Shops that cut steel plate still load their cutting beds by overhead crane and chains. That takes two people and ties up the crane. They need a floor-standing three-axis gantry manipulator that takes one plate at a time from a stack and lays it on the bed. Stack and bed lie the same way round. A builder of handling machines will sell it to order, about 20 a year.

It stands on an ordinary concrete floor, seldom quite level, and may not hang from the building. Fork-lift trucks bring stacks in underneath, so the floor stays clear. It works indoors for two shifts a day, in scale and cutting dust. Plates are bare hot-rolled steel, 4,000 × 1,500 mm and 8 to 10 mm thick, reachable only from above. Neither a power failure nor a wrong command may drop one.

The builder has general fabrication, machining, sheet-metal, painting and electrical shops. Its saw takes 6 m stock. Foundries, moulders, gear cutters, heat treaters and catalogue suppliers are within reach.

| Target | Value |
|---|---|
| Payload | 500 kg |
| Level travel | 4.4 × 2.1 m |
| Plate's top face, pick-up to set-down | 0.4 to 1.5 m above floor |
| Speed, level / vertical | 0.9 / 0.35 m/s |
| Acceleration, all axes | 0.8 m/s² |
| Placing repeatability | ±0.5 mm |
| Holding force (EN 13155) | 3 × load at each holding point |
| Overrun, full speed and load | absorbed at every end |
| Floor space | 9.0 × 7.5 m |
| Height, fully raised | 6.0 m |
| Mass | 7.5 t |
| Supply | 400 V three-phase, 13 kW |
| Moving drive parts | out of reach (ISO 13857) |
| Cost to build | €60,000 |

## Design

**1. What has to move**

The plate weighs 4.9 kN. I allow 520 kg for a 4 m gripper, 320 kg for the vertical ram, 310 kg for its carriage and 1,240 kg for the bridge, all estimates. The vertical axis (Z) then lifts 1,340 kg, or 13.1 kN. The cross axis (Y) moves 1,650 kg and the long axis (X) 2,890 kg.

**2. Keeping the floor free**

A travelling portal needs floor rails in the trucks' way. I put fixed runways on columns, 7.0 m apart, with their undersides 2.7 m up. Five columns carry them: four at the corners and one more under the right runway.

Columns and runways are 300 × 300 × 10 hollow section. With the carriage at one side, a runway carries about 17 kN. Over the open 6 m span it bends 2.3 mm (FL³/48EI, I = 1.57·10⁸ mm⁴). Walls of 20 mm would add about 2 t and break the mass limit.

**3. One bridge beam or two**

Two beams with the ram between them load each beam centrally, but double the long machined parts. The cost aim decides for one 250 × 300 × 10 tube, with the ram 375 mm behind its centre.

- At midspan, 16.2 kN bends the bare tube 4.0 mm over 7.0 m, before its own weight. Stress is only 31 MPa, so stiffness governs.
- The offset ram tips the carriage with 13.1 kN × 0.425 m = 5.6 kN m about the top rail. A second rail low on the rear face, about 0.28 m below, answers with 20 kN over two blocks. The top rail's milled rear shoulder takes the same force sideways, and clamp screws press the rail against it.
- The sagging bridge would twist the runway blocks. A packer at each end is ground to the measured gauge and a slight taper.

**4. Driving both ends of the bridge**

Two synchronised motors would need a second reducer and drive. For cost I use one motor and a 45 mm cross shaft with a pinion at each end. At rated torque the two sides wind up by about 0.22 and 0.19 mm at the racks, so the bridge skews 0.03 mm with the carriage central, and about 0.1 mm with it far right.

The shaft is three ground tubes and two turned stubs, joined by five clamp couplings. These let the fitter phase the pinions. The X racks face teeth down, so scale falls off them.

X and Y share one motor type: 5 N m rated, 15 N m peak, 5,000 rpm, through 20:1 to an 80 mm pinion.

| Axis | Needed at 0.8 m/s², rotor included | Rated / peak force | Speed |
|---|---|---|---|
| X | 2.6 kN + friction | 2.25 / 6.75 kN | 1.05 m/s |
| Y | 1.6 kN + friction | 2.25 / 6.75 kN | 1.05 m/s |
| Z | 19.9 kN | 17.6 / 27.2 kN | 0.39 m/s |

Peak torque on X and Y is 270 N m, against reducers rated at 300. Z's 27.2 kN needs the drive's upward torque limit locked at 37 N m; its 42 A could give about 43 kN, beyond the reducer's 1,280 N m.

**5. Holding the ram up**

A counterweight would load the bridge further. A 23.9 N m motor through 32:1 holds 13.1 kN within its continuous rating, so none is needed. Its 50 N m spring brake holds 50 × 32 / 0.04 = 40 kN, three times the load.

Driven down at its peak, the ram would bring 3.2 kJ to its lower buffer, twice what that takes. So the drive's own torque limit is locked at zero downward, out of the controller's reach, and only weight takes the ram down. That is enough even without a plate: at 0.8 m/s² the ram and the rotor need 0.7 + 5.7 = 6.4 kN, and 8.2 kN pulls, leaving 1.8 kN for friction, which is to be measured.

Accelerating upward, the pinion pushes its shaft with 14.2 kN / cos 20° = 15.1 kN; the reducer's bearings take 18 kN. The brake closing on a descending load briefly gives about 18.5 kN, and a buffer hit without the motor's push up to 33 kN; the reducer's maker must confirm both before release. If he can't, a reducer with stronger bearings must take its place, because the ram hangs on this shaft; it will be heavier and dearer. Driven up at its peak into the upper buffer, the ram would load the shaft with about 60 kN, so the upper limit switch must cut the motor off first (see Overrun). To keep the pinion's overhang short, the rack stands on a 45 mm seat and the tooth centre lies 22 mm from the reducer's nose. The Y and Z pinions are case-hardened 16MnCr5, because the Z pinion carries the ram on one flank all day. The lightly loaded X pinions are 42CrMo4.

The ram is 250 × 200 × 8 tube. Four long blocks stay on the carriage while the rails travel with the ram.

**6. Gripping scaled plate from above**

Vacuum cups leak on scale and let go when the pump stops. Plain electromagnets need a battery. Electro-permanent magnets need current only to switch.

Two of 12 kN and one of 9 kN hang under the middle. Each floats 20 mm, so that it lies flat. A sprung 3 kN pot magnet near each end carries the drooping plate. Each of the two pulse units can release only when a supported plate has pushed up the outer magnet on its side. Two 50 × 100 × 6 tubes form the beam.

**7. Dust, grease and cables**

Blocks have wipers, and each saddle has a scraper at its front end. A pump and two cartridges feed all twelve blocks and four pinions.

Ten cables climb inside a column and the left runway, then follow energy chains. A plug box on the saddle lets the X chain's cables be changed alone. The cabinet hangs outside the left front column.

**8. Making twenty a year**

- Patterns don't pay at 20 a year. The structure is welded from sawn section and laser-cut plate.
- Runways and bridge exceed the 6 m saw. They are spliced 400 and 750 mm from a support, where bending is small, over backing rings.
- Rail and rack seats carry 5 mm of stock. After welding, all seats of one beam are milled in one setting, which also leaves the datum shoulders. Whether the builder's mill takes the 6.5 m bridge is still to be asked.
- Cabinet, trays and gripper covers are laser-cut and bent.
- Shaft stubs, plungers and tool posts are turned. Pinions are cut, and those of Y and Z are then case-hardened.
- Guides, racks, motors, reducers, bearings, chains, magnets and switchgear are bought.

**9. Erection and service**

1. Bond in the anchors and lay the sole plates over them; stand and level the columns on their screws. The studs go 205 mm deep and need a slab of about 260 mm; for thinner floors, shorter anchors or footings must be worked out before release.
2. Lift on the runways with rails, blocks and stops. Slots let them shift sideways until parallel.
3. Shim and bolt the ties; fit tray and cabinet.
4. Grind the packers; lower the bridge and saddles onto the blocks.
5. Fit the X drive, set backlash in the bearing holes, then clamp the couplings.
6. Mount the carriage, bring in the ram from behind and close the back plate.
7. Fit the Z switch, the upper buffer and then the Y and Z drives. Wide holes in their mesh plates set the backlash.
8. Lay the chains; hang the tool frame and magnet beam.

Before the Z motor comes off, a 20 mm pin locks the ram. Without a plate it carries 8.2 kN, or 26 MPa in shear.

**10. Check against the brief**

The model doesn't yet have the changes called for here: it still lacks the fence and gate and the upper Z switch's direct cut-off, and it still has the Z reducer, Z rack, pot magnets, buffers and anchors that are yet to be confirmed or changed.

| Target | Verdict |
|---|---|
| Payload | Z motor and brake suffice by calculation; load test to come. Tooth contact stress, estimated at 1,390 MPa, exceeds the 1,200 MPa or so that a hardened C45 rack endures: the Z rack must be case-hardened or the teeth wider. Life on two shifts isn't shown: weld fatigue and the Z reducer's bearings have to be worked out. |
| Level travel | Met: 4.90 × 2.40 m between limit switches |
| Heights | Met: 0.29 to 1.70 m between limit switches |
| Speed | Met: 1.05 / 0.39 m/s |
| Acceleration | Met by calculation, table above |
| Repeatability | To be tested. The meshes have 0.1 mm backlash, so every move must end from the same side. The bridge may ring at about 7 Hz and need settling time. |
| Holding force | To be tested on 8 mm plate. A pot magnet carries an estimated 0.9 kN, giving 3.3; this is the tightest point. Scale and thin plate lower its 3 kN; if the maker's curve shows under 2.7, a stronger one must be fitted. |
| Power failure, wrong command | Magnets hold without current. Brakes stop X in about 0.4 m. The release interlock is to be tested. |
| Overrun | X: 2.2 kJ into two 1.6 kJ buffers. Y: 1.49 kJ into one. Z, downward: 1.48 kJ into one, because the drive's locked limit keeps it from pushing that way. At its peak it would add 27.2 kN × 0.063 m = 1.7 kJ. Z, upward: **missed** without a plate if the motor still drives, at 0.6 + (27.2 − 8.2) × 0.063 = 1.8 kJ into one. Before release, the upper limit switch must be made to cut the motor's torque and close the brake at once, without the controller. It trips 45 mm ahead of the buffer, which leaves 0.11 s for that; the buffer then gets 0.64 kJ at most. Y and Z, downward, pass by under a tenth on estimated masses; these must be weighed, and bigger buffers fitted if they prove heavier. |
| Floor space | Met without the fence: 7.85 × 6.70 m, or 6.91 m deep with a plate on the squashed rear buffer |
| Height | Met: 5.44 m, or 5.50 m on a squashed buffer |
| Mass | Estimated at 6.0 to 6.8 t without the fence; to be weighed with it |
| Supply | To be measured. The motors' rated outputs (12.7 kW) and the controls (0.24 kW) come to 12.9 kW before losses, so all three axes can't run at full rating together. The controller therefore never speeds up the lift and the level axes together, which may delay some moves. Lifting steadily while X and Y speed up then takes 13.1 × 0.35 + (2.6 + 1.6) × 0.9 = 8.4 kW before friction and losses. |
| Drive parts | **Missed** for the Z rack, which comes down to 1.4 m with the ram. Before release, a fence with a gate that passes a truck with its 4 m stack, and stops the axes when opened, must be added to the delivery, within the 9.0 × 7.5 m; it adds cost and mass. Its line, height and mesh have to be worked out from how far the plate reaches. Pinions and cross shaft stay over 2.7 m up. |
| Cost | Not costed; parts, work and fence must be priced before release. The single bridge beam, the single X motor and the welded stock sections serve it. |

design.py (build123d, millimetres) builds the pieces and their assembly, and ends with product, the parts list, where each made piece names the folder of its shop programs. Part 1 of 5:

FILE: design.py
"""Gantry truss manipulator: five columns, two runways, bridge (X), carriage (Y), ram (Z) and a magnet beam for 500 kg of plate."""
import math
from contextlib import contextmanager

from build123d import *


UP, DOWN, LEFT, RIGHT, FRONT, BACK = (0, 0, 1), (0, 0, -1), (-1, 0, 0), (1, 0, 0), (0, -1, 0), (0, 1, 0)
SIDES = (-1, 1)
CENTRE = [(0, 0)]


def grid(xs, ys):
    return [(x, y) for x in xs for y in ys]


def corners(x, y, about=CENTRE):
    return [(a + u, b + v) for a, b in about for u, v in grid((-x, x), (-y, y))]


def shifted(points, by):
    return [(x + by[0], y + by[1]) for x, y in points]


def flipped(points):
    return [(-x, y) for x, y in points]


def row(length, pitch, y=0):
    """Evenly spaced points, centred on a length."""
    count = int((length - 40) // pitch) + 1
    return [((k - (count - 1) / 2) * pitch, y) for k in range(count)]


def polar(radius, angle):
    return radius * math.cos(angle), radius * math.sin(angle)


def circle(diameter):
    """Four points on a bolt circle."""
    return [polar(diameter / 2, math.radians(angle)) for angle in (45, 135, 225, 315)]


# ---- Materials, finishes and standard sizes. Hollow sections are (width, height, wall), flats (width, thickness).
S235, S355, DC01, C45, CRMO = "mild steel S235", "structural steel S355", "steel DC01", "steel C45", "alloy steel 42CrMo4"  # the 42CrMo4 bar comes quenched and tempered
MNCR = "case-hardening steel 16MnCr5"
WHITE, BLUE, BLACK, GREY, SILVER = "#e6e6e1 paint", "#12559c paint", "#17181a paint", "#77797b paint", "#a3aab0 paint"
ZINC, DARK, BRIGHT, PLASTIC = "zinc steel", "blackened steel", "steel", "black plastic"
THREAD_PITCH = {3: 0.5, 4: 0.7, 5: 0.8, 6: 1, 8: 1.25, 10: 1.5, 12: 1.75, 16: 2, 20: 2.5, 24: 3}
CLINCH_HOLE = {4: 5.4, 5: 6.4, 6: 8.7}
CLEAR = {3: 3.4, 4: 4.5, 5: 5.5, 6: 6.6, 8: 9, 10: 11, 12: 13.5, 16: 17.5, 24: 26}  # ISO 273 medium
GRIND, FACING = 0.4, 2  # what a plate loses when it is ground flat, and a face that is milled square after welding
# Rail and rack seats are milled after welding, all of one beam in one setting. The stock takes up the tube's bow, and what is left of it is the datum shoulder.
SEAT, SEAT_STOCK, SHOULDER, SEAT_LONGEST = 15, 5, 10, 3000
CABLE_HOLE, LEAD_HOLE = 50, 16  # they take M50 and M16 open grommets
HAND_HOLE, COVER, COVER_SCREWS = 90, (120, 120, 3), corners(48, 48)  # at each hidden turn of the loom

# ---- Profile guides, ISO 12090 sizes 45 and 35
GUIDE_45 = dict(width=45, high=38, screw=12, bore=(20, 17), pitch=105, block=(139, 120, 60), under=9.5, holes=(40, 50), tap=12)
GUIDE_35 = dict(width=34, high=29, screw=8, bore=(14, 12), pitch=80, block=(138, 100, 48), under=7.5, holes=(31, 41), tap=10)
GUIDE_PLAY, RAIL_CLAMP, CLAMP_THROW = 0.04, (10, 5), 0.5

# ---- Racks and pinions, DIN 867; straight teeth
MODULE, TEETH, PRESSURE_ANGLE, BACKLASH, HOB_CORNER = 4, 20, 20, 0.1, 0.8
TOOTH_PITCH, PITCH_R = math.pi * MODULE, MODULE * TEETH / 2
FACE, RACK_BACK, RACK_SCREW_LINE, RACK_SCREW_PITCH, RACK_BORE = 40, 35, -20, 125, (14, 8.5)
X_RACK_TEETH, Y_RACK_TEETH, Z_RACK_TEETH = 472, 508, 132
SMALL_DOWEL, RACK_DOWEL_AT, DOWEL_PRESS, DOWEL_PLAY = (8, 30), RACK_SCREW_PITCH / 2, 0.03, 0.02
SMALL_DOWEL_TIGHT, SMALL_DOWEL_FREE, SMALL_DOWEL_IN = SMALL_DOWEL[0] - DOWEL_PRESS, SMALL_DOWEL[0] + DOWEL_PLAY, SMALL_DOWEL[1] / 2
# Shaft ends with their DIN 6885 A keys (length, width, height), and the hub and length of the pinion on each
SHAFT_D, SHAFT_PLAY = 45, 0.02
CROSS_SHAFT, OUTPUT_SHAFT = dict(d=35, key=(45, 10, 8), hub=59, long=56), dict(d=40, key=(70, 12, 8), hub=66, long=78)
KEY_SINK, KEYWAY_DEEP, KEYWAY_R, HUB_FILLET, GRUB_BACK = 5, 3.3, 0.6, 1.2, 8
CRASH_BUFFER, BUFFER = (100, 100), (50, 60)  # at the ends of all three axes; under the gripper

# ---- Columns
RUNWAY_X, BAY, FIFTH_Y = 3500, 3000, -1300
COLUMN, COLUMN_LONG = (300, 300, 10), 2610
BASE, SOLE_T, BASE_T, SOLE_WINDOW, BASE_WINDOW = 700, 20, 25, 440, 240
ANCHORS, LEVELLERS, SOLE_SCREWS = corners(255, 255), corners(310, 310), [(45, -305), (-45, 305)]
ANCHOR_HIGH, EARTH_POINTS = 95, grid((-60, 60), (2200,))
GUSSET, GUSSET_T, RIB_AT = [(0, 0), (180, 0), (180, 15), (12, 470), (0, 470)], 12, 120
CAP, CAP_T, PAD_T, CAP_WINDOW = (420, 400), 25, 20, 200
CAP_SCREWS, PAD_SLOT = grid((-183, 183), (-170, 0, 170)), (28, 18)  # the slots let a runway be set 6 either way to the gauge
CAP_RIB, CAP_RIB_T = [(0, 0), (0, -220), (6, -220), (45, -15), (45, 0)], 10
FOOT_Z = SOLE_T + BASE_T
CAP_Z = FOOT_Z + COLUMN_LONG
KNEE_SMALL, KNEE_LARGE, KNEE_T, KNEE_PAD = 400, 700, 12, (170, 256)
KNEE_FLANGE = {KNEE_SMALL: (240, 10), KNEE_LARGE: (110, 10)}
KNEE_PAD_OUT, KNEE_SCREWS = 25, grid((55,), (-35, 35))
# Each column: x, y and its knees as (way along the runway, leg)
COLUMNS = [(-RUNWAY_X, -BAY, [(1, KNEE_SMALL)]), (-RUNWAY_X, BAY, [(-1, KNEE_LARGE)]), (RUNWAY_X, -BAY, []),
           (RUNWAY_X, FIFTH_Y, [(-1, KNEE_SMALL), (1, KNEE_SMALL)]), (RUNWAY_X, BAY, [(-1, KNEE_SMALL)])]

# ---- Runways and ties. Beams over the saw's 6,000 are two lengths, spliced close to a support where they hardly bend
# Each splice is welded right through onto a backing ring and ground flush; its bevel is ground by hand and not drawn
RUNWAY_SPLICE, BRIDGE_SPLICE, BACKING = 2600, 2750, (20, 20)
RUNWAY, RUNWAY_HALF, END_T = (300, 300, 10), 3140, 10
WALL_X = RUNWAY[0] / 2
RUNWAY_UNDER = CAP_Z + CAP_T + PAD_T
RUNWAY_Z, RUNWAY_TOP = RUNWAY_UNDER + RUNWAY[1] / 2, RUNWAY_UNDER + RUNWAY[1]
X_RAIL_LONG, X_SEAT_WIDE, RACK_SEAT_WIDE = 5800, 70, 40
X_REACH, SADDLE_LONG, STRIKER = 2550, 560, (100, 100, 80)
SCRAPER, SCRAPER_DOWN, SCRAPER_SCREWS = (340, 36, 3), 3, grid((-120, 120), (11,))
X_ENDS = (SCRAPER[2] - X_REACH, X_REACH - STRIKER[1])
STOP, STOP_R, STOP_PAD, STOP_SCREWS, WIRE_POST = (110, 80, 140), 15, (220, 110, 20), grid((-28, 28), (0,)), (92, 0)
STOP_Y = X_REACH + SADDLE_LONG / 2 + CRASH_BUFFER[1] + STOP[1] / 2
TIE_FLANGE_T, TIE_SHIM = 12, 6  # the shims are picked to fill the gap once the rails are parallel
TIE_HALF = RUNWAY_X - WALL_X - TIE_SHIM - TIE_FLANGE_T
FRONT_TIE, FRONT_TIE_AT = (80, 140, 5), (-RUNWAY_HALF - END_T - 40, 35)  # along the runway, above its axis
FRONT_FLANGE, FRONT_FLANGE_OFF, FRONT_TIE_SCREWS = (180, 120), 130, grid((115, 200), (-36, 36))
FRONT_TIE_HALF = RUNWAY_X + WALL_X - FRONT_TIE[2]
REAR_TIE, REAR_TIE_AT = (88.9, 4), (3072, 55)
REAR_FLANGE, REAR_TIE_SCREWS = (146, 146), corners(55, 55)
RIGHT_PLUGS, LEFT_PLUG, RUNWAY_VENT = grid((-2450, -2380, -1360, -1290, 1060), (2820,)), (3000, 2910), (2940, 2860)  # screws that plug the threads for accessories
DOG, SLOW_DOG_LONG, DOG_TRACK = (160, 10, 25), 600, 16
TRIPS = {"X": (50, 520), "Y": (50, 350), "Z": (45, 140)}  # how far before the buffer the limit cam and the slow-down cam trip

# ---- Chain tray on the left runway
TRAY_LONG, TRAY_START, TRAY_COUNT, TRAY_T = 2050, -2950, 3, 2
TRAY_Z, TRAY_OUT = 2740, 115
TRAY = [(-84, 45), (-84, 1), (84, 1), (84, 45)]
TRAY_SCREWS = [((k + 0.5) * TRAY_LONG / 4, 60) for k in range(4)]
BRACKET, BRACKET_T, BRACKET_WIDE, BRACKET_SCREWS = [(2.5, 115), (2.5, -2.5), (212, -2.5)], 5, 50, grid((0,), (62, 95))
BRACKET_Y = [TRAY_START + k * TRAY_LONG + x for k in range(TRAY_COUNT) for x, _ in TRAY_SCREWS]
X_FEED = (720, 2820)  # where the cables leave the runway
RUNWAY_HAND_HOLES = grid((150 - BAY, X_FEED[0]), (-65,))

# ---- Saddles and bridge
SADDLE_Y, BRIDGE_OFF = -690, -75
BRIDGE, BRIDGE_HALF, BRIDGE_Z = (250, 300, 10), 3226, 3040
BRIDGE_Y = SADDLE_Y + BRIDGE_OFF
BRIDGE_FRONT, BRIDGE_REAR = BRIDGE_Y - BRIDGE[0] / 2, BRIDGE_Y + BRIDGE[0] / 2
BRIDGE_UNDER, BRIDGE_TOP = BRIDGE_Z - BRIDGE[1] / 2, BRIDGE_Z + BRIDGE[1] / 2
BRIDGE_FLANGE, FLANGE_WINDOW, BRIDGE_FLANGE_T = (374, 324), (200, 250), 20 - GRIND
BRIDGE_SCREWS, BRIDGE_DOWELS, DOWEL = grid((-159, 159), (-132, -10, 115)), grid((-159, 159), (-62,)), (12, 40)
DOWEL_TIGHT, DOWEL_FREE = DOWEL[0] - DOWEL_PRESS, DOWEL[0] + DOWEL_PLAY
UPRIGHT, UPRIGHT_T = [(-265, 0), (-265, -205), (-225, -205), (-200, -165), (150, -165), *grid((SADDLE_LONG / 2,), (20, 215)), *grid((-SADDLE_LONG / 2,), (215, 20))], 25 - GRIND
# At erection each packer is ground to the measured gauge, and 0.6 thicker at its top: that takes the sagging bridge's mean end slope, 2 mrad, off the X blocks.
PACKER_T = 6 - GRIND  # the bridge is drawn straight and the packer parallel
BRIDGE_PLUGS, BRIDGE_HAND_HOLES = grid((3150,), (-40, 75)), grid((-3000, -150, 1120), (50,))
UPRIGHT_X = BRIDGE_HALF + BRIDGE_FLANGE_T + PACKER_T
SADDLE_Z, SADDLE_T = RUNWAY_TOP + SEAT + GUIDE_45["block"][2], 25 - GRIND
SADDLE_IN = RUNWAY_X - UPRIGHT_X - UPRIGHT_T
SADDLE_RIB, SADDLE_RIB_T = [(0, 0), (320, 0), (320, 18), (200, 62), (40, 150), (0, 150)], 15
SADDLE_RIBS = ((SADDLE_RIB_T - SADDLE_LONG) / 2, BRIDGE_OFF, (SADDLE_LONG - SADDLE_RIB_T) / 2)
X_BLOCKS = grid((0,), (-195, 195))
X_BLOCK_SCREWS = corners(*GUIDE_45["holes"][::-1], X_BLOCKS)
SWITCH, SWITCH_SCREWS, X_SWITCH_OUT, SWITCH_SPACER_T = (70, 50, 36), grid((-25, 25), (0,)), 100, 12
SWITCH_THREAD = 14
NOZZLE, NOZZLE_OUT, NOZZLE_OFF, X_NOZZLE_AT = (12, 42), 35, 80, (-243, -192)  # a grease nozzle points at each pinion
MANIFOLD, MANIFOLD_AT, MANIFOLD_SCREWS = (110, 70, 170), (-50, 50), grid((0,), (-50, 50))
TOW_PLATE, TOW_PLATE_T = [(-145, 130), (-85, 130), (-85, 560), (-305, 560), (-305, 450), (-185, 450), (-145, 330)], 10
PLUG_BOX, PLUG_BOX_AT, PLUG_BOX_SCREWS, SPARE_PLUGS = (60, 300, 210), (-200, 530), grid((-18, 18), (5,)), grid((110,), (-120, -180))
TOW_SCREWS, LOOM_X, LOOM_UP = grid((-115,), (150, 245)), -123, 31
TOW_CLAMP, FOOT_CLAMP = (LOOM_X, 440), (LOOM_X, 195)
BRIDGE_INLET, Y_FEED = (-20, SADDLE_Z + SADDLE_T + LOOM_UP - BRIDGE_Z), (920, 15)  # cable holes in the upright and the rear wall

# ---- X drive
SHAFT_Y, SHAFT_Z, X_REDUCER_X = BRIDGE_FRONT - 100, 2905, -220
ANGLE_BOX, ANGLE_INPUT, ANGLE_RATIO = (150, 200, 150), 115, 20
X_REDUCER_SCREWS, X_OUTPUT_HALF = grid((-57, 57), (-65, 95)), 215
REDUCER_PAD, REDUCER_PAD_UP, REDUCER_FOOT, X_MOTOR_FEED = (170, 220, 25), 20, 18, (X_REDUCER_X + 90, 3130)
# The cross shaft has no weld: ground tubes, and at each end a turned stub in two bearings, are clamped together
COUPLING, COUPLING_SCREWS, COUPLING_SEAT, COUPLING_GAP = (86, 120), corners(32, 18) + corners(32, 44), 12, 2
STUB_LONG, STUB_SHORT, STUB_THREAD, END_WASHER = 440, 1, 18, (44, 4)
STUB_SEAT_D, JOURNAL_D = CROSS_SHAFT["d"] - SHAFT_PLAY, SHAFT_D - SHAFT_PLAY
STUB = [(STUB_SEAT_D - 2, STUB_SHORT), (STUB_SEAT_D, STUB_SHORT + 1), (STUB_SEAT_D, CROSS_SHAFT["long"]), (JOURNAL_D, CROSS_SHAFT["long"]),
        (JOURNAL_D, STUB_LONG - 1), (JOURNAL_D - 2, STUB_LONG)]  # turned outlines are (diameter, z)
SHAFT_TUBE = (46, 10)  # before it is ground
X_RACK_X = RUNWAY_X - WALL_X - SEAT
END_COUPLING_X = X_RACK_X - STUB_LONG - COUPLING_GAP
COUPLINGS = (-END_COUPLING_X, X_REDUCER_X - X_OUTPUT_HALF - COUPLING_GAP, X_REDUCER_X + X_OUTPUT_HALF + COUPLING_GAP, 1480, END_COUPLING_X)
SHAFT_SPANS = [(COUPLINGS[k] + COUPLING_GAP, COUPLINGS[k + 1] - COUPLING_GAP) for k in (0, 2, 3)]
HANGERS = [(-3185, 1), (-3020, 1), (-600, 1), (1330, 1), (3020, -1), (3185, -1)]  # the face's x and the way that it looks
HANGER, HANGER_T = [(-98, -28), (-29, -28), (-29, 29), (29, 29), (29, -28), (100, -28), (100, 110), (80, 110), (-98, 50)], 20
BEARING_SCREWS, BEARING_GRUB, BEARING_FLANGE_T, BEARING_COLLAR = grid((-74, 74), (0,)), 45, 18, 58  # UCFL209
PUMP_PLATE, PUMP_X, PUMP_OFF, PUMP_SCREWS = (120, 110, 12), 1400, -50, grid((-40, 40), (0,))
PUMP_FEED = PUMP_X - 110
SMALL_MOTOR = dict(frame=100, long=180, core=58, flange=12, spigot=95, holes_on=115, screw=(8, 25), shaft=(19, 45), hub=44, clamp=(5, 12))
LARGE_MOTOR = dict(frame=180, long=280, core=90, flange=18, spigot=114.3, holes_on=200, screw=(12, 40), shaft=(35, 79), hub=74, clamp=(8, 16))
HUB_GRIP, ENCODER_LONG, PLUG, PLUG_BACK = 45, 40, (22, 28), {"power": 60, "encoder": 30}
ADAPTER, ADAPTER_T, ADAPTER_SEAT = dict(spigot=110, holes_on=145), LARGE_MOTOR["shaft"][1] - HUB_GRIP, 12
ADAPTER_SCREWS = [polar(ADAPTER["holes_on"] / 2, k * math.pi / 2) for k in range(4)]

# ---- Carriage. Its plates are laid out from the ram's axis: u to the right, v to the rear.
RAM_X, RAM_OFF, Y_REACH = -140, 375, 1250  # on a squashed buffer the gripper is still 37 clear of the columns
RAM_Y = BRIDGE_Y + RAM_OFF
RAM, RAM_TOP = (250, 200, 8), 4810
TOP_RAIL_V, TOP_RAIL_LONG, RAIL_SEAT_WIDE = -425, 6400, 60
LOW_RAIL_Z, LOW_RAIL_LONG, LOW_SEAT = 2941, 3200, (55, 50)
Y_PINION, Y_SWITCH = (352, -228), (-80, -348)
Y_BLOCKS, LOW_BLOCKS = grid((-170, 170), (0,)), grid((-170, 160), (0,))
DECK_Z, DECK_T, PLATE_T, CHEEK_T = BRIDGE_TOP + SEAT + GUIDE_35["block"][2], 25 - GRIND, 20 - GRIND, 20
DECK_TOP, CARRIAGE_UNDER = DECK_Z + DECK_T, 2835
CARRIAGE_HIGH = DECK_Z - CARRIAGE_UNDER
APRON_V, APRON_HALF = BRIDGE_REAR - RAM_Y + LOW_SEAT[1] + GUIDE_35["block"][2] + PLATE_T, 260
APRON_SCREWS = corners(*GUIDE_35["holes"], shifted(LOW_BLOCKS, (0, LOW_RAIL_Z - CARRIAGE_UNDER)))
BACK_V = RAM[1] / 2 + SEAT + GUIDE_35["block"][2]
CHEEK_U = (-160, 225)  # inner faces
DECK = [(-245, -495), (450, -495), (570, -300), (570, -60), (330, -60), (275, 0), (275, BACK_V - 2), (CHEEK_U[1], BACK_V - 2), (CHEEK_U[1], APRON_V),
        (CHEEK_U[0], APRON_V), (CHEEK_U[0], BACK_V - 2), (-245, BACK_V - 2)]
BACK_HIGH, BACK_SCREW_Z = 525, (40, 150, 260, 370)
Z_RAIL_U, Z_BLOCK_Z, Z_SWITCH_Z, Z_PINION_Z = 80, (85, 455), 285, 3010  # rails on the ram's back, rack on its right
Z_BLOCK_SCREWS = corners(*GUIDE_35["holes"][::-1], grid((-Z_RAIL_U, Z_RAIL_U), Z_BLOCK_Z))
Z_LEAD_Z, LEAD_UP = Z_SWITCH_Z - SWITCH[0], 9
BACK_CLIPS, DECK_CLIP = [(-48, Z_LEAD_Z), (-146, 370)], (-178, 0)  # keep the Z switch's lead off the ram
CHEEK_MIDDLES, BACK_DOWEL_Z = (CHEEK_U[0] - CHEEK_T / 2, CHEEK_U[1] + CHEEK_T / 2), 205
BACK_SCREWS, BACK_DOWELS = grid(CHEEK_MIDDLES, BACK_SCREW_Z), grid(CHEEK_MIDDLES, (BACK_DOWEL_Z,))
MESH_PLATE, PILOT_D, MESH_SCREWS, MESH_HOLE, REDUCER_SCREWS = (170, 310, 20), 130, corners(62, 135), 14.5, circle(165)
LEDGE_HIGH = Z_PINION_Z - CARRIAGE_UNDER - MESH_PLATE[1] / 2
PLANETARY, PLANETARY_NOSE, PLANETARY_RATIO = (142, 180), 53, 32  # the Z drive lies behind the bridge
Z_RACK_SEAT = 45  # brings the middle of the teeth to within 22 of the reducer's nose
Y_REDUCER_Z, Z_REDUCER_U = DECK_TOP + MESH_PLATE[2] + ANGLE_BOX[2] / 2, CHEEK_U[1] + CHEEK_T + MESH_PLATE[2]
Y_BUFFER_UP, BUFFER_PAD = 5, (100, 100, 20)
Z_BUFFER_AT, Z_PAD_EARS, Z_PAD_SCREWS = (0, -8), (160, 36), grid((-65, 65), (0,))  # on the back plate's edges, set back to clear the cams
Z_LUG, Z_LUG_NECK = (100, 130, 80), (50, 66)
Y_LUG, Y_LUG_T = [(-200, 0), (-200, -12), (55, -100), (160, -100), (160, 0)], 50
SHELF, SHELF_X, SHELF_Z = (2600, 88, 6), -500, 2994
PIN_AT, PIN_HOLE, PIN_THREAD, PIN_RELIEF, LOCK_Z, PIN_BOSS = (-212, 110), 21, 24, 5, 3180, (70, 70, 30)
SERVICE_PIN = [(16, -80), (20, -76), (20, -20), (PIN_THREAD, -18), (PIN_THREAD, -PIN_RELIEF), (20, -PIN_RELIEF), (20, 0), (44, 0), (44, 116), (36, 120)]
DISTRIBUTOR, DISTRIBUTOR_AT, DISTRIBUTOR_SCREWS = (80, 30, 30), (-25, -215), grid((-25, 25), (0,))  # under the deck
LUBRICATOR, LUBRICATOR_AT, Y_SWITCH_HOLE, DECK_HOLE, DECK_EARTH = (50, 110), (-90, -465), (-12, -348), 25, (250, 60)
PEDESTAL, PEDESTAL_AT, PEDESTAL_HIGH, PEDESTAL_FOOT_T = (200, 150, 5), (150, -282), 175, 8
PEDESTAL_FOOT, PEDESTAL_SCREWS = [(-135, -85), (112, -85), (112, 115), (-135, 115)], [(-119, -60), (-119, 98), (80, 98)]
PEDESTAL_Z, PEDESTAL_INLET, PEDESTAL_HOLE = DECK_TOP + PEDESTAL_FOOT_T, 45, 40
IO_BLOCK, IO_AT, IO_SCREWS, IO_SOCKETS = (50, 120, 26), (-50, 105), grid((0,), (-50, 50)), corners(12, 22)
CHAIN_GUIDE, CHAIN_GUIDE_LONG, CHAIN_GUIDE_UP, SHEET_T = [(-63.5, 100), (-63.5, 1.5), (63.5, 1.5), (63.5, 100)], 1040, 15, 3
CHAIN_GUIDE_SCREWS, CHAIN_GUIDE_WINDOWS = grid((25, 135), (-40, 40)), grid((375, 630, 885), (0,))
TOW_ARM, TOW_ARM_U, TOW_ARM_LONG = [(-78, 1.5), (-48.5, 1.5), (-48.5, 81.5), (48.5, 81.5), (48.5, 1.5), (78, 1.5)], 440, 200
TOW_ARM_HIGH, TOW_ARM_SCREWS, ARM_WINDOW, ARM_WINDOW_AT, WINDOW_R = 83, grid((20, 105), (-67, 67)), (100, 40), (62, 48), 8

# ---- Energy chains: (width, height, pitch), and the run from the screwed end as straights and (radius, turn) bends
WIDE_CHAIN, NARROW_CHAIN, CHAIN_SCREWS = (112, 50, 90), (76, 35, 62), grid((15, 45), (0,))
X_CHAIN_END, CHAIN_BRACKET = (-245, 510), 60
X_CHAIN_Z = SADDLE_Z + WIDE_CHAIN[1] / 2
X_CHAIN = [1050, ((X_CHAIN_Z - TRAY_Z - TRAY_T - WIDE_CHAIN[1] / 2 - 2.5) / 2, -180), 1730]
X_CHAIN_TAIL = SADDLE_Y + X_CHAIN_END[1] - X_CHAIN[0] + X_CHAIN[2]
Y_CHAIN_END, Y_CHAIN_Z = (570, -202), DECK_TOP + TOW_ARM_HIGH - SHEET_T - NARROW_CHAIN[1] / 2
Y_CHAIN_R = (Y_CHAIN_Z - SHELF_Z - SHELF[2] - NARROW_CHAIN[1] / 2 - 3) / 4
Y_CHAIN = [200, (Y_CHAIN_R, -180), 1300, (Y_CHAIN_R, 180), 1350]  # the rolling bend lies behind the bridge
Y_CHAIN_TAIL = RAM_X + Y_CHAIN_END[0] + Y_CHAIN[0] - Y_CHAIN[2] + Y_CHAIN[4]
HOOK_DROP, HOOK_TONGUE, HOOK_T = DECK_Z - Y_CHAIN_Z + 2 * Y_CHAIN_R - NARROW_CHAIN[1] / 2, 10, 20
Z_CHAIN_END = (175, PEDESTAL_AT[1] - PEDESTAL[1] / 2 + PEDESTAL[2] + SHEET_T + NARROW_CHAIN[1] / 2, 3475)
Z_CHAIN = [900, (115, -180), 420]
Z_CHAIN_REAR, Z_CHAIN_TAIL = Z_CHAIN_END[1] + 2 * Z_CHAIN[1][0], Z_CHAIN_END[2] + Z_CHAIN[0] - Z_CHAIN[2]

# ---- Gripper, from the magnets' faces up
MAGNET_Z, MAGNET, MAGNET_U, POST_LONG = 1192, (170, 520, 85), 330, 140
SHOE, SHOES = (70, 50), grid((0,), (-210, -70, 70, 210))
POLE_Z = MAGNET_Z - SHOE[1]
# Each magnet hangs on two sleeved bolts, on which it rises and rocks until it lies flat on the plate
FLOAT, FLOAT_WEB, SLEEVE, SLEEVE_HOLE, WASHER_ROOM = 20, 15, (24, 3.5), 25, 34
SLEEVE_LONG, HANGER_LONG = FLOAT + FLOAT_WEB, POST_LONG - FLOAT
SET_DOWN, SET_DOWN_U, SET_DOWN_SCREWS = (60, 26, 16), 300, grid((-22, 22), (0,))  # switches that see the magnets rise
MAGNET_POST, POST_V, POST_D, POST_THREAD, TOWER_V, CENTRE_MAGNET_WIDE = 45, 228, 48, 32, 222, 130
# The posts' spigots locate the tool: in each plate two holes on a diagonal are reamed in one jig, and the other two are free
SPIGOT, SPIGOT_HOLE, SPIGOT_FREE = (21.95, 6), 22, 23
POST_END = [(SPIGOT[0] - 1, -SPIGOT[1]), (SPIGOT[0], 0.5 - SPIGOT[1]), (SPIGOT[0], 0), (POST_D - 2, 0), (POST_D, 1)]
POST = POST_END + [(d, POST_LONG - z) for d, z in POST_END[::-1]]
MAGNET_POSTS, TOWER_SCREWS, STAYS = corners(350, POST_V), grid((0,), (-TOWER_V, TOWER_V)), corners(150, POST_V)
MAGNET_SCREWS, GUARD_SCREWS = [(x - MAGNET_U, y) for x, y in MAGNET_POSTS if x > 0], [(x, 0) for x, y in MAGNET_POSTS if y > 0]
TIE_BAR, TIE_BAR_UP, TIE_BAR_HOLE, STAY, GUARD_BAR = (27, 570), 45, 34, (18, 2.5), (745, 20, 6)
STAY_LONG = MAGNET[2] + POST_LONG - TIE_BAR_UP - TIE_BAR[0] / 2
SPINE, SPINE_V, BEAM_HALF, BEAM_FEET = (50, 100, 6), 166, 2000, grid((-700, 1590), (0,))
SPINE_TOP = MAGNET_Z + MAGNET[2] + POST_LONG
CENTRE_PLATE = (770, 520, 15)
BEAM_WIDE, BEAM_HIGH, WING_SEAM = 400, 115, 850
WING = [(side * (BEAM_WIDE - SHEET_T) / 2, z) for side, z in ((-1, SHEET_T - BEAM_HIGH), (-1, SHEET_T / 2), (1, SHEET_T / 2), (1, SHEET_T - BEAM_HIGH))]
WING_KNOBS, WING_SCREWS, WING_SLOTS = (720, 1650), (450, 930, 1940), (660, 770, 1590, 1700)
SENSOR_U, SENSOR_DOWN, SENSOR_OFF, SENSOR_SCREWS = (1070, 1750), 75, 32, grid((-27, 27), (0,))
TIP_U, TIP_PLATE, TIP_DROP = 1925, (130, 380, 12), 5  # the tip magnets touch first, and carry once the plate's ends have sagged so far
TIP_Z = SPINE_TOP - SPINE[1] - TIP_PLATE[2]
BUSH_FLANGE, BUSH, BUSH_SCREWS, PLUNGER_D = (100, 15), (40, 35), circle(74), 20
PLUNGER_FOOT, POT, SPRING = (28, 30), (80, 55), dict(wire=2.2, outer=36, active_coils=7, free_length=100)
BALL_D, BALL_DOWN, BALL_NECK, BALL_COLLAR, POT_GAP, POT_SWIVEL = 22, 24, 12, (40, 8), 2, 5  # each pot rocks on a ball stud
POT_TOP = POLE_Z - TIP_DROP + POT[1] + POT_GAP + BALL_COLLAR[1]
SPRING_LONG = TIP_Z - BUSH_FLANGE[1] - POT_TOP
TIP_STROKE = SPRING_LONG - PLUNGER_FOOT[1]
PLUNGER_LONG, PLUNGER_THREAD, PLUNGER_WASHER, STEM_D = SPRING_LONG + BUSH[1], 18, (32, 4), PLUNGER_D - 0.08
PLUNGER = [(PLUNGER_FOOT[0] - 2, 0), (PLUNGER_FOOT[0], 1), PLUNGER_FOOT, (STEM_D, PLUNGER_FOOT[1]), (STEM_D, PLUNGER_LONG - 1), (STEM_D - 2, PLUNGER_LONG)]
BUSH_OUTSIDE = [(BUSH_FLANGE[0], 0), BUSH_FLANGE, (BUSH[0], BUSH_FLANGE[1]), (BUSH[0], BUSH[1] - 1), (BUSH[0] - 2, BUSH[1])]
BUSH_BORE = [(PLUNGER_D, 0), (PLUNGER_D, BUSH[1])]
LOWER_POSTS, UPPER_POSTS = corners(155, 115), corners(155, 60)
TOOL_Z, TOOL, TOOL_T, TOOL_FLOOR_T = SPINE_TOP + CENTRE_PLATE[2] + POST_LONG, (970, 700, 90), 10, 10
HUMP, TOOL_DECK, TOOL_END_T = (150, 195, 320), (400, 20), 20  # the hump's height, and its half width at top and foot
TOOL_TOP, TOOL_WEB_U = TOOL_Z + HUMP[0], 188
PULSE_UNIT, PULSE_U, PULSE_SCREWS, TOOL_EARTH = (200, 480, 85), 335, grid((0,), (-255, 255)), (-217, 280)
TOOL_FEET, EYE_V, LAMPS, BEACON_AT = corners(150, 305) + corners(440, 250), 230, [(-140, 75), (30, 40)], (160, -260)
JUNCTION, JUNCTION_V, JUNCTION_SCREWS, LID_SCREWS = (190, 130, 84), -128, grid((-50, 50), (14,)), corners(86, 56)
BOARD, BOARD_UP, BOARD_SCREWS, BOARD_HOLE, BOSS_HIGH = (140, 64, 1.6), 14, corners(64, 26) + CENTRE, 3.2, 10
JUNCTION_OUTLET, ENTRY_PLATE, MAGNET_ENTRY, JUNCTION_T, LID_T = -42, (110, 22), 36, 3, 6
BOARD_INLET, BOARD_SENSORS, BOARD_LAMPS = (30, 22), grid((-46, -26, 26, 46), (-22,)), (0, -22)  # the board's terminals

# ---- Ram
FLANGE_Z, RAM_FLANGE, FLANGE_LAND, FLANGE_DRAINS = TOOL_TOP + POST_LONG - FACING, (370, 250, 20), 58, corners(100, 75)
RAM_Z = FLANGE_Z + RAM_FLANGE[2]
Z_DOWN, Z_UP, Z_RAIL_LONG = 900, 600, 2140  # on a squashed buffer the blocks are still on the rails
Z_SHIFT = (Z_DOWN - Z_UP) / 2
Z_SEAT_WIDE, RAM_CAP_T, RAM_EYES = 50, 15, grid((-70, 70), (0,))
RAM_LOCK_HOLES, RAM_VENTS = (3400, 3620), (3780, 4180)
FOOT_BOX, FOOT_BOX_LONG, FOOT_BOX_HOLES = (100, 120, 4), 298, (42, 66)
FOOT_BOX_V, FOOT_BOX_IN, FOOT_BOX_OUT = -(RAM[1] + FOOT_BOX[0]) / 2, 33, -25
DUCT, DUCT_U, DUCT_INLET = [(-39.5, 0), (-39.5, 24.5), (39.5, 24.5), (39.5, 0)], 62, 3860
DUCT_Z, DUCT_WINDOW = RAM_Z + FOOT_BOX[1] + 3, (56, 34)
CHAIN_LUG = (90, 70, 6)

# ---- Cabinet: x along its width, y out from the column, z up from its floor
CABINET_AT, CABINET_WIDE, CABINET_T = (-3103, 250), 796, 2
CABINET_DEEP, CABINET_KNEE, CABINET_HIGH, CABINET_ROOF = 320, 910, 1350, 115
CABINET_BACK = [(1, CABINET_HIGH - 2), (1, 1), (CABINET_DEEP - 2, 1)]
CABINET_FRONT = [(CABINET_DEEP - 1, 0), (CABINET_DEEP - 1, CABINET_KNEE), (CABINET_ROOF, CABINET_HIGH - 1), (0, CABINET_HIGH - 1)]
DOOR, DOOR_MID, DOOR_LAP, GASKET, DOOR_GAP = (736, 810, 3), 445, 15, (10, 6), 4.2  # the shut door squeezes its foam by 30%
DOOR_RIB, DOOR_RIB_AT = (680, 25, 5), 265
CLIP_BOSS, JAMB_CLIP_AT, JAMB_CLIP_RISE, STRAP_LOOP = (12, 12), (765, 280), 30, (640, 185, 375)  # the door's earth strap: its clip behind the hinge line and the crown of its loop
DOOR_LOCKS, DOOR_HINGES, LOCK_DEEP, HINGE_R = grid((322,), (-40, 85)), (-280, 280), 12.1, 6
STAY_HEIGHTS, STAY_HOLES, CABINET_STAY = (50, 1180), (35, 195), (790, 40, 6)
CABINET_SCREWS, CABINET_OUTLET, FRAME_EARTH = grid(STAY_HOLES, STAY_HEIGHTS), (110, 1060), (115, 18)
PANEL, PANEL_MID, PANEL_OFF, PANEL_BOSS_D, PANEL_SCREWS = (700, 760, 5), 450, 20, 30, corners(325, 355)
ISOLATOR_AT, MAINS_AT, FAN_AT, VENT_AT = (250, 360), (620, 150), (170, 150), (170, 800)
ISOLATOR, FAN, FAN_SLOTS, BEZEL_T = (80, 80), (160, 150), grid((0,), range(-54, 55, 12)), 5
RESISTOR, RESISTOR_AT = (160, 300), (170, 500)
# On the sloping face: place, bezel and depth behind
SCREEN, KEY_PANEL, LIGHT_BAR = ((-95, 0), (400, 250), 45), ((225, -30), (160, 180), 35), ((0, 175), (620, 20), 12)
STOP_BUTTON_AT = (-345, -90)
# On the mounting panel: place and (width, height, depth)
SCREWED_GEAR = {"Z servo drive": ((250, 200), (130, 240, 205)), "Y servo drive": ((120, 200), (90, 200, 190)), "X servo drive": ((10, 200), (90, 200, 190)),
                "Magnet controller": ((-140, 200), (150, 200, 140)), "Braking unit": ((-275, 200), (90, 240, 180)), "Mains filter": ((30, -250), (70, 150, 90))}
RAIL_GEAR = {"Power supply": ((220, -50), (85, 125, 125)), "Motion controller": ((88, -50), (170, 100, 90)), "Safety relay": ((-70, -50), (45, 100, 115)),
             "Circuit protector": ((-115, -50), (41, 100, 110)), "Drive fuses": ((-218, -50), (160, 80, 70)), "Breaker": ((200, -250), (54, 85, 75)), "Control breaker": ((270, -250), (54, 85, 75)),
             "Magnet breaker": ((130, -250), (54, 85, 75)), "Contactor": ((-110, -250), (55, 90, 100)), "Terminal row": ((-270, -250), (60, 60, 48))}
DIN_RAILS, DIN_LONG, CONTACTOR_STEP = [(-160, -50), (140, -50), (-180, -250), (210, -250)], 280, -70
DIN_SCREWS, EARTH_BAR, EARTH_BAR_AT, EARTH_BAR_SCREWS = grid((-130, 130), (0,)), (110, 15, 5), (-235, -358), grid((-47, 47), (0,))


# ================================================================ Features that the pieces share

PIECES = {}


def title(maker):
    return maker.__name__[5:].replace("_", " ").capitalize()


def made(material, finish, **more):
    """Lists the piece as one that the shop makes."""
    def listed(maker):
        PIECES[title(maker)] = {"folder": maker.__name__[5:], "material": material, "finish": finish, **more}
        return maker
    return listed


def bought(name, finish, grams, material="steel", **more):
    """Lists the piece as one that is bought."""
    def listed(maker):
        PIECES[title(maker)] = {"bought": name, "finish": finish, "material": material, "grams": grams, **more}
        return maker
    return listed


def face(origin, normal, x=None):
    """A work plane. Unless it is given, its x lies level, to the right of one who looks at the face."""
    return Plane(origin, x or (RIGHT if abs(Vector(normal).Z) == 1 else Vector(UP).cross(Vector(normal))), normal)


def level(z):
    return Plane.XY.offset(z)


UNDERSIDE = face((0, 0, 0), DOWN)


def threads(d, points, plane, depth, male=False):
    return [{"male": male, "d": d, "pitch": THREAD_PITCH[d], "from": list(plane.from_local_coords((x, y, 0))), "to": list(plane.from_local_coords((x, y, -depth)))} for x, y in points]


def slab(width, height, thick, radius=0, at=CENTRE, on=Plane.XY, mode=Mode.ADD):
    with BuildSketch(on) as outline:
        with Locations(*at):
            RectangleRounded(width, height, radius) if radius else Rectangle(width, height)
    extrude(outline.sketch, thick, dir=on.z_dir, mode=mode)


def window(width, height, thick, radius=0, at=CENTRE, on=Plane.XY):
    slab(width, height, thick, radius, at, on, Mode.SUBTRACT)


def plate(points, thick, on=Plane.XY, mode=Mode.ADD):
    with BuildSketch(on) as outline:
        Polygon(*points, align=None)
    extrude(outline.sketch, thick, dir=on.z_dir, mode=mode)


def boss(d, high, at=CENTRE, on=Plane.XY, mode=Mode.ADD):
    with BuildSketch(on) as outline:
        with Locations(*at):
            Circle(d / 2)
    extrude(outline.sketch, high, dir=on.z_dir, mode=mode)


def holes(d, points, on=level(150), depth=300):
    """Holes from a face inward; without a face, right through a plate."""
    if points:
        boss(d, -depth, points, on, Mode.SUBTRACT)


def blind_taps(d, points, on, depth):
    holes(d, points, on, depth)
    holes(round(d - THREAD_PITCH[d], 1), points, on, depth + 3 * THREAD_PITCH[d])


def dowel_hole(point, on):
    """A blind hole, reamed for a small dowel to 0.5 short of the drill's point."""
    drill, deep = SMALL_DOWEL[0] - 0.2, SMALL_DOWEL_IN + 0.5
    holes(SMALL_DOWEL_TIGHT, [point], on, SMALL_DOWEL_IN)
    holes(drill, [point], on, deep)
    with Locations(on * Pos(*point, -deep)):
        Cone(0, drill / 2, 0.3 * drill, align=(Align.CENTER, Align.CENTER, Align.MAX), mode=Mode.SUBTRACT)


def spigot_holes(posts):
    holes(SPIGOT_HOLE, [(x, y) for x, y in posts if x * y > 0])
    holes(SPIGOT_FREE, [(x, y) for x, y in posts if x * y < 0])


def cover_screws(places):
    return [p for place in places for p in shifted(COVER_SCREWS, place)]


def hand_holes(places, on, wall):
    holes(HAND_HOLE, places, on, wall)
    holes(5, cover_screws(places), on, wall)


def hollow_section(section, long, on=Plane.XY):
    """Cold-formed hollow section, EN 10219: the corners have twice the wall for a radius."""
    width, height, wall = section
    with BuildSketch(on) as outline:
        RectangleRounded(width, height, 2 * wall)
        RectangleRounded(width - 2 * wall, height - 2 * wall, wall, mode=Mode.SUBTRACT)
    extrude(outline.sketch, long, dir=on.z_dir)


def pipe(d, wall, long):
    boss(d, long)
    holes(d - 2 * wall, CENTRE, level(long), long)


def turned(profile, mode=Mode.ADD):
    """Revolves (diameter, z) points about z."""
    with BuildSketch(Plane.XZ) as outline:
        Polygon(*[(d / 2, z) for d, z in profile], align=None)
    revolve(outline.sketch.faces(), Axis.Z, mode=mode)


def folded(line, thick, start, end):
    """Sheet along x whose middle follows the (y, z) line, bent with an inside radius of one thickness."""
    points = [Vector(p) for p in line]
    ways = [(b - a).normalized() for a, b in zip(points, points[1:])]
    left, right, radii = [], [], []
    for point, a, b in zip(points, ways[:1] + ways, ways + ways[-1:]):
        out = Vector(UP).cross(a + b) * (thick / 2 / (1 + a.dot(b)))
        left.append(point + out)
        right.append(point - out)
        if turn := a.cross(b).Z:
            radii += [(left[-1], thick if turn > 0 else 2 * thick), (right[-1], 2 * thick if turn > 0 else thick)]
    with BuildSketch(Plane.YZ.offset(start)) as outline:
        Polygon(*right, *left[::-1], align=None)
        for corner, radius in radii:
            fillet(outline.vertices().sort_by_distance(corner)[0], radius)
    extrude(outline.sketch, end - start, dir=RIGHT)


def key_shape(shaft, z, mode):
    """A parallel key, or its seat, on the +x side of a shaft whose pinion begins at z."""
    with BuildSketch(Plane.YZ.offset(shaft["d"] / 2 - KEY_SINK)) as outline:
        with Locations((0, z + shaft["long"] / 2)):
            SlotOverall(*shaft["key"][:2], rotation=90)
    extrude(outline.sketch, shaft["key"][2], mode=mode)


def grommet(hole, wall):
    turned([(hole - 5, 2), (hole + 6, 2), (hole + 6, 0), (hole, 0), (hole, -wall), (hole + 1.4, -wall), (hole - 2, -wall - 3), (hole - 5, -wall - 3)])


def window_plug(wide, high, wall):
    """Rubber that fills a window, with a flange outside and a lip inside."""
    slab(wide, high, -wall, WINDOW_R)
    slab(wide + 4, high + 4, 1.5, WINDOW_R + 2)
    slab(wide + 1.4, high + 1.4, -1.5, WINDOW_R + 0.7, on=level(-wall))


def oblong_grommet(wide, high):
    window_plug(wide, high, SHEET_T)
    window(wide - 3, high - 3, 10, WINDOW_R - 1.5, on=level(-6))


def rail_section(guide, play=0):
    half, top, waist = guide["width"] / 2 + play, guide["high"], 4
    side = [(half, 0), (half, 0.3 * top), (half - waist, 0.3 * top + waist), (half - waist, 0.8 * top - waist), (half, 0.8 * top), (half, top + play)]
    return side + flipped(side)[::-1]


def lengths(long):
    """The middles of the equal lengths that a long rail, rack or seat is butted from."""
    count = next(count for count in (1, 2, 4) if long <= count * SEAT_LONGEST)
    return [(k - (count - 1) / 2) * long / count for k in range(count)]


def one_length(long):
    return long // len(lengths(long))


def screw_row(long, pitch, y=0):
    """Each length has the same row of screws."""
    return [p for x in lengths(long) for p in shifted(row(one_length(long), pitch, y), (x, 0))]


def rail_screws(guide, long):
    return screw_row(long, guide["pitch"])


def rail_clamps(long):
    return screw_row(long, GUIDE_35["pitch"], -(GUIDE_35["width"] + RAIL_CLAMP[0]) / 2 - CLAMP_THROW)


def seat_bar(long, wide, high, edge):
    """One length of a seat, with its screws on y = 0 and its shoulder at y = edge."""
    slab(one_length(long), wide, high + SEAT_STOCK, at=[(0, edge + SHOULDER - wide / 2)])
    window(one_length(long), wide, SEAT_STOCK, at=[(0, edge - wide / 2)], on=level(high))


def rail_seat(guide, long, wide, high=SEAT):
    seat_bar(long, wide, high, guide["width"] / 2)
    screws = rail_screws(guide, one_length(long))
    holes(guide["screw"], screws) if high == SEAT else blind_taps(guide["screw"], screws, level(high), 18)


def rail(guide, long):
    plate(rail_section(guide), long, Plane.YZ.offset(-long / 2))
    holes(CLEAR[guide["screw"]], rail_screws(guide, long))
    holes(guide["bore"][0], rail_screws(guide, long), level(guide["high"]), guide["bore"][1])


def guide_block(guide):
    long, wide, high = guide["block"]
    slab(long, 0.72 * wide, high - guide["under"] - 2, on=level(guide["under"]))  # ball returns and wipers
    slab(0.76 * long, wide, -18, on=level(high))
    plate(rail_section(guide, GUIDE_PLAY), long, Plane.YZ.offset(-long / 2), Mode.SUBTRACT)
    holes(guide["tap"], corners(*guide["holes"]), level(high), 18)


def block_threads(guide):
    return threads(guide["tap"], corners(*guide["holes"]), level(guide["block"][2]), 18)


def rack_long(teeth):
    return round(teeth * TOOTH_PITCH)


def rack_screws(teeth):
    return screw_row(rack_long(teeth), RACK_SCREW_PITCH, RACK_SCREW_LINE)


def rack_seat(teeth, high=SEAT):
    seat_bar(rack_long(teeth), RACK_SEAT_WIDE, high, RACK_BACK + RACK_SCREW_LINE)
    screws = row(one_length(rack_long(teeth)), RACK_SCREW_PITCH)
    holes(8, screws) if high == SEAT else blind_taps(8, screws, level(high), 18)


def rack(teeth, dowels=()):
    """Along x, the pitch line on y = 0, the teeth toward +y and a gap in the middle."""
    half, slope = teeth * TOOTH_PITCH / 2, math.tan(math.radians(PRESSURE_ANGLE))
    tip, root = MODULE, -1.25 * MODULE
    flanks = [(side * (TOOTH_PITCH / 4 - y * slope), y) for side, y in ((1, root), (1, tip), (-1, tip), (-1, root))]
    toothed = [p for k in range(teeth) for p in shifted(flanks, (half - (k + 0.5) * TOOTH_PITCH, 0))]
    plate([(-half, -RACK_BACK), (half, -RACK_BACK), (half, root), *toothed, (-half, root)], FACE)
    with Locations(*[(x, y, FACE) for x, y in rack_screws(teeth)]):
        CounterBoreHole(CLEAR[8] / 2, RACK_BORE[0] / 2, RACK_BORE[1], FACE + 1)
    holes(SMALL_DOWEL_FREE, grid(dowels, (RACK_SCREW_LINE,)))

def motor_case(motor):
    """The flange's face lies on z = 0; stator, brake, encoder cap and the two plugs rise from it."""
    frame, long, bore = motor["frame"], motor["long"], motor["shaft"][0] + 0.1
    half, cut = frame / 2, 0.3 * frame
    side = [(half - cut, -half), (half, cut - half), (half, half - cut), (half - cut, half)]
    slab(frame, frame, motor["flange"], 6)
    plate(side + flipped(side)[::-1], long)
    boss(0.8 * frame, ENCODER_LONG, on=level(long))
    boss(motor["spigot"] - 0.04, -3)
    boss(PLUG[0], half + PLUG[1], [(0, long - back) for back in PLUG_BACK.values()], face((0, 0, 0), BACK))
    holes(CLEAR[motor["screw"][0]], circle(motor["holes_on"]), level(motor["flange"]), motor["flange"])
    turned([(0, -3), (bore, -3), (bore, 19.9), (motor["core"] + 1, 19.9), (motor["core"] + 1, long - 29.9), (bore, long - 29.9), (bore, long + 11), (0, long + 11)], Mode.SUBTRACT)


def motor_rotor(motor):
    (d, out), core, long = motor["shaft"], motor["core"], motor["long"]
    turned([(0, -out), (d - 2, -out), (d, 1 - out), (d, 20), (core, 20), (core, long - 30), (d, long - 30), (d, long + 10), (0, long + 10)])


def hub_screw(motor):
    """The seat of the screw that draws a reducer's slit hub shut on the motor's shaft."""
    return face((motor["shaft"][0] / 2 + motor["clamp"][0] + 1, -4.5, -16), FRONT)


def hub_thread(motor):
    return threads(motor["clamp"][0], CENTRE, hub_screw(motor).offset(-5.5), 2 * motor["clamp"][0])


def motor_seat(motor, on, depth, turn=0):
    """A reducer's input side: the recess for a spigot, its four threads and the room for the clamping hub."""
    holes(motor["spigot"], CENTRE, on, 4)
    holes(8, circle(motor["holes_on"]), on, 20)
    holes(motor["hub"] + 0.1, CENTRE, on, depth + 0.1)
    holes(2 * motor["clamp"][0] + 1, CENTRE, Plane(on.location * Rot(0, 0, turn) * hub_screw(motor).location), -80)  # the key reaches the hub's screw here


def input_hub(motor, depth):
    hub, bore, d, seat = motor["hub"], motor["shaft"][0], motor["clamp"][0], hub_screw(motor)
    turned([(0, -depth), (hub, -depth), (hub, -6), (bore, -6), (bore, -HUB_GRIP - 2), (0, -HUB_GRIP - 2)])
    window(hub / 2, 2, -HUB_GRIP - 2, at=[(hub / 4, 0)])
    holes(1.8 * d, CENTRE, seat, -hub / 2)
    holes(CLEAR[d], CENTRE, seat, 5)
    holes(d, CENTRE, seat, hub)


ANGLE_SEAT, ANGLE_HUB, PLUG_TURN = face((0, ANGLE_INPUT, 0), BACK), 69.8, {"X": 0, "Y": 90}  # both motors' plugs look along the bridge


def angle_housing(axis):
    """A right-angle reducer: the output along z, the motor on +y."""
    slab(*ANGLE_BOX, 8, [(0, ANGLE_INPUT - ANGLE_BOX[1] / 2)], level(-ANGLE_BOX[2] / 2))
    motor_seat(SMALL_MOTOR, ANGLE_SEAT, ANGLE_HUB, PLUG_TURN[axis])
    holes(91, CENTRE, level(20.1), 40.2)


def output_shaft(size, start, end, wheel_at=0):
    d = size - SHAFT_PLAY
    turned([(0, start), (d - 2, start), (d, start + 1), (d, end - 1), (d - 2, end), (0, end)])
    boss(90, 40, on=level(wheel_at - 20))


def chain_station(run, distance):
    """The point and the heading at a distance along a chain's run."""
    point, heading = Vector(), 0
    for leg in run:
        way = Vector(RIGHT).rotate(Axis.Z, heading)
        if isinstance(leg, tuple):
            radius, turn = leg
            step = min(distance, radius * math.radians(abs(turn)))
            angle = math.copysign(math.degrees(step / radius), turn)
            arm = way.rotate(Axis.Z, math.copysign(90, turn)) * radius
            point, heading = point + arm - arm.rotate(Axis.Z, angle), heading + angle
        else:
            step = min(distance, leg)
            point += way * step
        distance -= step
    return point, heading


def chain_marks(run):
    """The distances at which the legs of a run begin and end."""
    legs = [leg[0] * math.radians(abs(leg[1])) if isinstance(leg, tuple) else leg for leg in run]
    return [sum(legs[:k]) for k in range(len(legs) + 1)]


def chain_bracket(size, run, distance, side):
    """The face of a bracket that begins at a distance along the run, on its left (1) or right."""
    point, heading = chain_station(run, distance)
    out = Vector(0, side).rotate(Axis.Z, heading)
    return face(point + out * size[1] / 2, out, tuple(Vector(RIGHT).rotate(Axis.Z, heading)))


def chain_threads(size, run, towed, tail):
    return [thread for bracket in towed for thread in threads(6, CHAIN_SCREWS, chain_bracket(size, run, *bracket), 8)]


def energy_chain(size, run, towed, tail):
    wide, high, pitch = size
    marks = chain_marks(run)
    count, brackets = round(marks[-1] / pitch), [*towed, (marks[-1] - CHAIN_BRACKET, tail)]
    middles = [(k + 0.5) * marks[-1] / count for k in range(count)]
    links = [Location(*chain_station(run, middle)) for middle in middles]
    barred = [link for link, middle in zip(links, middles) if all(abs(start + CHAIN_BRACKET / 2 - middle) > CHAIN_BRACKET for start, _ in brackets)]

    def rim(distance, out):
        point, heading = chain_station(run, distance)
        return point + Vector(0, out * (high / 2 - 5)).rotate(Axis.Z, heading)

    with BuildSketch() as inner_links:
        with BuildLine():
            for leg, a, b in zip(run, marks, marks[1:]):
                for out in SIDES:
                    ThreePointArc(rim(a, out), rim((a + b) / 2, out), rim(b, out)) if isinstance(leg, tuple) else Line(rim(a, out), rim(b, out))
            for end in (0, marks[-1]):
                Line(rim(end, -1), rim(end, 1))
        make_face()
    half = marks[-1] / count / 2 - 2
    cheek = [(half - 8, -high / 2), (half, -high / 6), (half, high / 6), (half - 8, high / 2)]
    with BuildSketch() as outer_links:
        with Locations(*links):
            Polygon(*cheek, *flipped(cheek)[::-1], align=None)
    with BuildSketch() as bars:
        with Locations(*[link * Pos(0, out * (high / 2 - 2)) for link in barred for out in SIDES]):
            Rectangle(0.6 * pitch, 4)
    for bracket in brackets:
        slab(CHAIN_BRACKET, wide - 5, -8, at=[(CHAIN_BRACKET / 2, 0)], on=chain_bracket(size, run, *bracket))
        holes(6, CHAIN_SCREWS, chain_bracket(size, run, *bracket), 8)
    layers = [(inner_links, wide / 2 - 6, 4), (inner_links, 2 - wide / 2, 4), (outer_links, wide / 2 - 5, 5), (outer_links, -wide / 2, 5), (bars, 3 - wide / 2, wide - 6)]
    add([extrude(Pos(0, 0, z) * layer.sketch, thick, dir=UP, clean=False, mode=Mode.PRIVATE) for layer, z, thick in layers], clean=False)


# ================================================================ Columns


@made(S235, BLACK)
def make_sole_plate():
    with BuildPart() as part:
        slab(BASE, BASE, SOLE_T, 10)
        window(SOLE_WINDOW, SOLE_WINDOW, SOLE_T, 40)  # grout window
        holes(CLEAR[24], ANCHORS)
        holes(12, SOLE_SCREWS)
    return part.part


@made(S235, WHITE)
def make_base_plate():
    with BuildPart() as part:
        slab(BASE, BASE, BASE_T, 10)
        window(BASE_WINDOW, BASE_WINDOW, BASE_T, 30)
        holes(CLEAR[24], ANCHORS)
        holes(20, LEVELLERS)
        holes(CLEAR[12], SOLE_SCREWS)
    return part.part


@made(S235, WHITE)
def make_column():
    with BuildPart() as part:
        hollow_section(COLUMN, COLUMN_LONG)
        holes(10, EARTH_POINTS, face((-COLUMN[0] / 2, 0, 0), LEFT), COLUMN[2])
    return part.part


COLUMN_HAND_HOLE = face((COLUMN[0] / 2, 0, CABINET_AT[1] + CABINET_OUTLET[1] - FOOT_Z), RIGHT)


@made(S235, WHITE)
def make_cabinet_column():
    wall = Plane((-COLUMN[0] / 2 + COLUMN[2], CABINET_AT[0] + BAY, CABINET_AT[1] - FOOT_Z), BACK, RIGHT)
    with BuildPart() as part:
        hollow_section(COLUMN, COLUMN_LONG)
        holes(10, EARTH_POINTS, face((-COLUMN[0] / 2, 0, 0), LEFT), COLUMN[2])
        holes(10, CABINET_SCREWS + [FRAME_EARTH], wall, COLUMN[2])
        holes(CABLE_HOLE, [CABINET_OUTLET], wall, COLUMN[2])
        hand_holes(CENTRE, COLUMN_HAND_HOLE, COLUMN[2])
    return part.part


@made(S235, WHITE)
def make_foot_gusset():
    with BuildPart() as part:
        plate(GUSSET, GUSSET_T)
    return part.part


@made(S235, WHITE)
def make_cap_plate():
    with BuildPart() as part:
        slab(*CAP, CAP_T, 20)
        holes(CAP_WINDOW, CENTRE)
        holes(16, CAP_SCREWS)
    return part.part


@made(S235, WHITE)
def make_cap_rib():
    with BuildPart() as part:
        plate(CAP_RIB, CAP_RIB_T)
    return part.part


def knee_web(leg):
    notch, drop = (CAP[1] - COLUMN[1]) / 2 + 10, CAP_T + PAD_T - KNEE_T
    plate([(0, -leg), (leg, 0), (notch, 0), (notch, -drop), (0, -drop)], KNEE_T)


def knee_flange(leg):
    half, (wide, thick) = leg / math.sqrt(2), KNEE_FLANGE[leg]
    plate([(-half, 0), (half, 0), (half + thick, thick), (-half - thick, thick)], wide, level(-wide / 2))


@made(S235, WHITE)
def make_small_knee_web():
    with BuildPart() as part:
        knee_web(KNEE_SMALL)
    return part.part


@made(S235, WHITE)
def make_large_knee_web():
    with BuildPart() as part:
        knee_web(KNEE_LARGE)
    return part.part


@made(S235, WHITE)
def make_small_knee_flange():
    with BuildPart() as part:
        knee_flange(KNEE_SMALL)
    return part.part


@made(S235, WHITE)
def make_large_knee_flange():
    with BuildPart() as part:
        knee_flange(KNEE_LARGE)
    return part.part


@made(S235, WHITE)
def make_knee_pad():
    with BuildPart() as part:
        slab(*KNEE_PAD, KNEE_T, 8)
        holes(CLEAR[10], KNEE_SCREWS)
    return part.part


@bought("chemical anchor stud M24 x 300, 8.8", ZINC, 330, threads=threads(24, CENTRE, level(ANCHOR_HIGH), ANCHOR_HIGH, True))
def make_anchor_stud():
    with BuildPart() as part:
        turned([(0, 0), (24, 0), (24, ANCHOR_HIGH - 2), (20, ANCHOR_HIGH), (0, ANCHOR_HIGH)])  # what is bonded into the floor is neither drawn nor weighed
    return part.part


# ================================================================ Runways, ties and tray


def runway_tube(side, end):
    """One length of the left (-1) or right runway, from the splice to the front (-1) or rear end."""
    def own(points):
        return [p for p in points if (p[0] - RUNWAY_SPLICE) * end > 0]

    wall, axis = RUNWAY[2], (0, -RUNWAY_Z)
    floor, left, right = face((0, 0, wall - WALL_X), UP, BACK), Plane.YZ.offset(wall - WALL_X), Plane.YZ.offset(WALL_X)
    hollow_section(RUNWAY, end * RUNWAY_HALF - RUNWAY_SPLICE, Plane.ZX.offset(RUNWAY_SPLICE))
    knees = [(y + way * (COLUMN[1] / 2 + leg + KNEE_PAD_OUT + u), v) for x, y, legs in COLUMNS if x * side > 0 for way, leg in legs for u, v in KNEE_SCREWS]
    holes(10, own(knees), floor, wall)
    holes(10, own(shifted(FRONT_TIE_SCREWS, FRONT_TIE_AT) + shifted(REAR_TIE_SCREWS, REAR_TIE_AT)), right if side < 0 else left, wall)
    holes(10, own(shifted([LEFT_PLUG] if side < 0 else RIGHT_PLUGS, axis)), left, wall)
    holes(CABLE_HOLE, own(shifted([X_FEED if side < 0 else RUNWAY_VENT], axis)), left, wall)
    if side < 0:
        holes(8, own([(y, TRAY_Z - RUNWAY_Z + z) for y in BRACKET_Y for _, z in BRACKET_SCREWS]), left, wall)
        holes(HAND_HOLE, own([(-BAY, 0)]), floor, wall)
        hand_holes(own(RUNWAY_HAND_HOLES), right, wall)


@made(S355, WHITE)
def make_left_front_runway():
    with BuildPart() as part:
        runway_tube(-1, -1)
    return part.part


@made(S355, WHITE)
def make_left_rear_runway():
    with BuildPart() as part:
        runway_tube(-1, 1)
    return part.part


@made(S355, WHITE)
def make_right_front_runway():
    with BuildPart() as part:
        runway_tube(1, -1)
    return part.part


@made(S355, WHITE)
def make_right_rear_runway():
    with BuildPart() as part:
        runway_tube(1, 1)
    return part.part
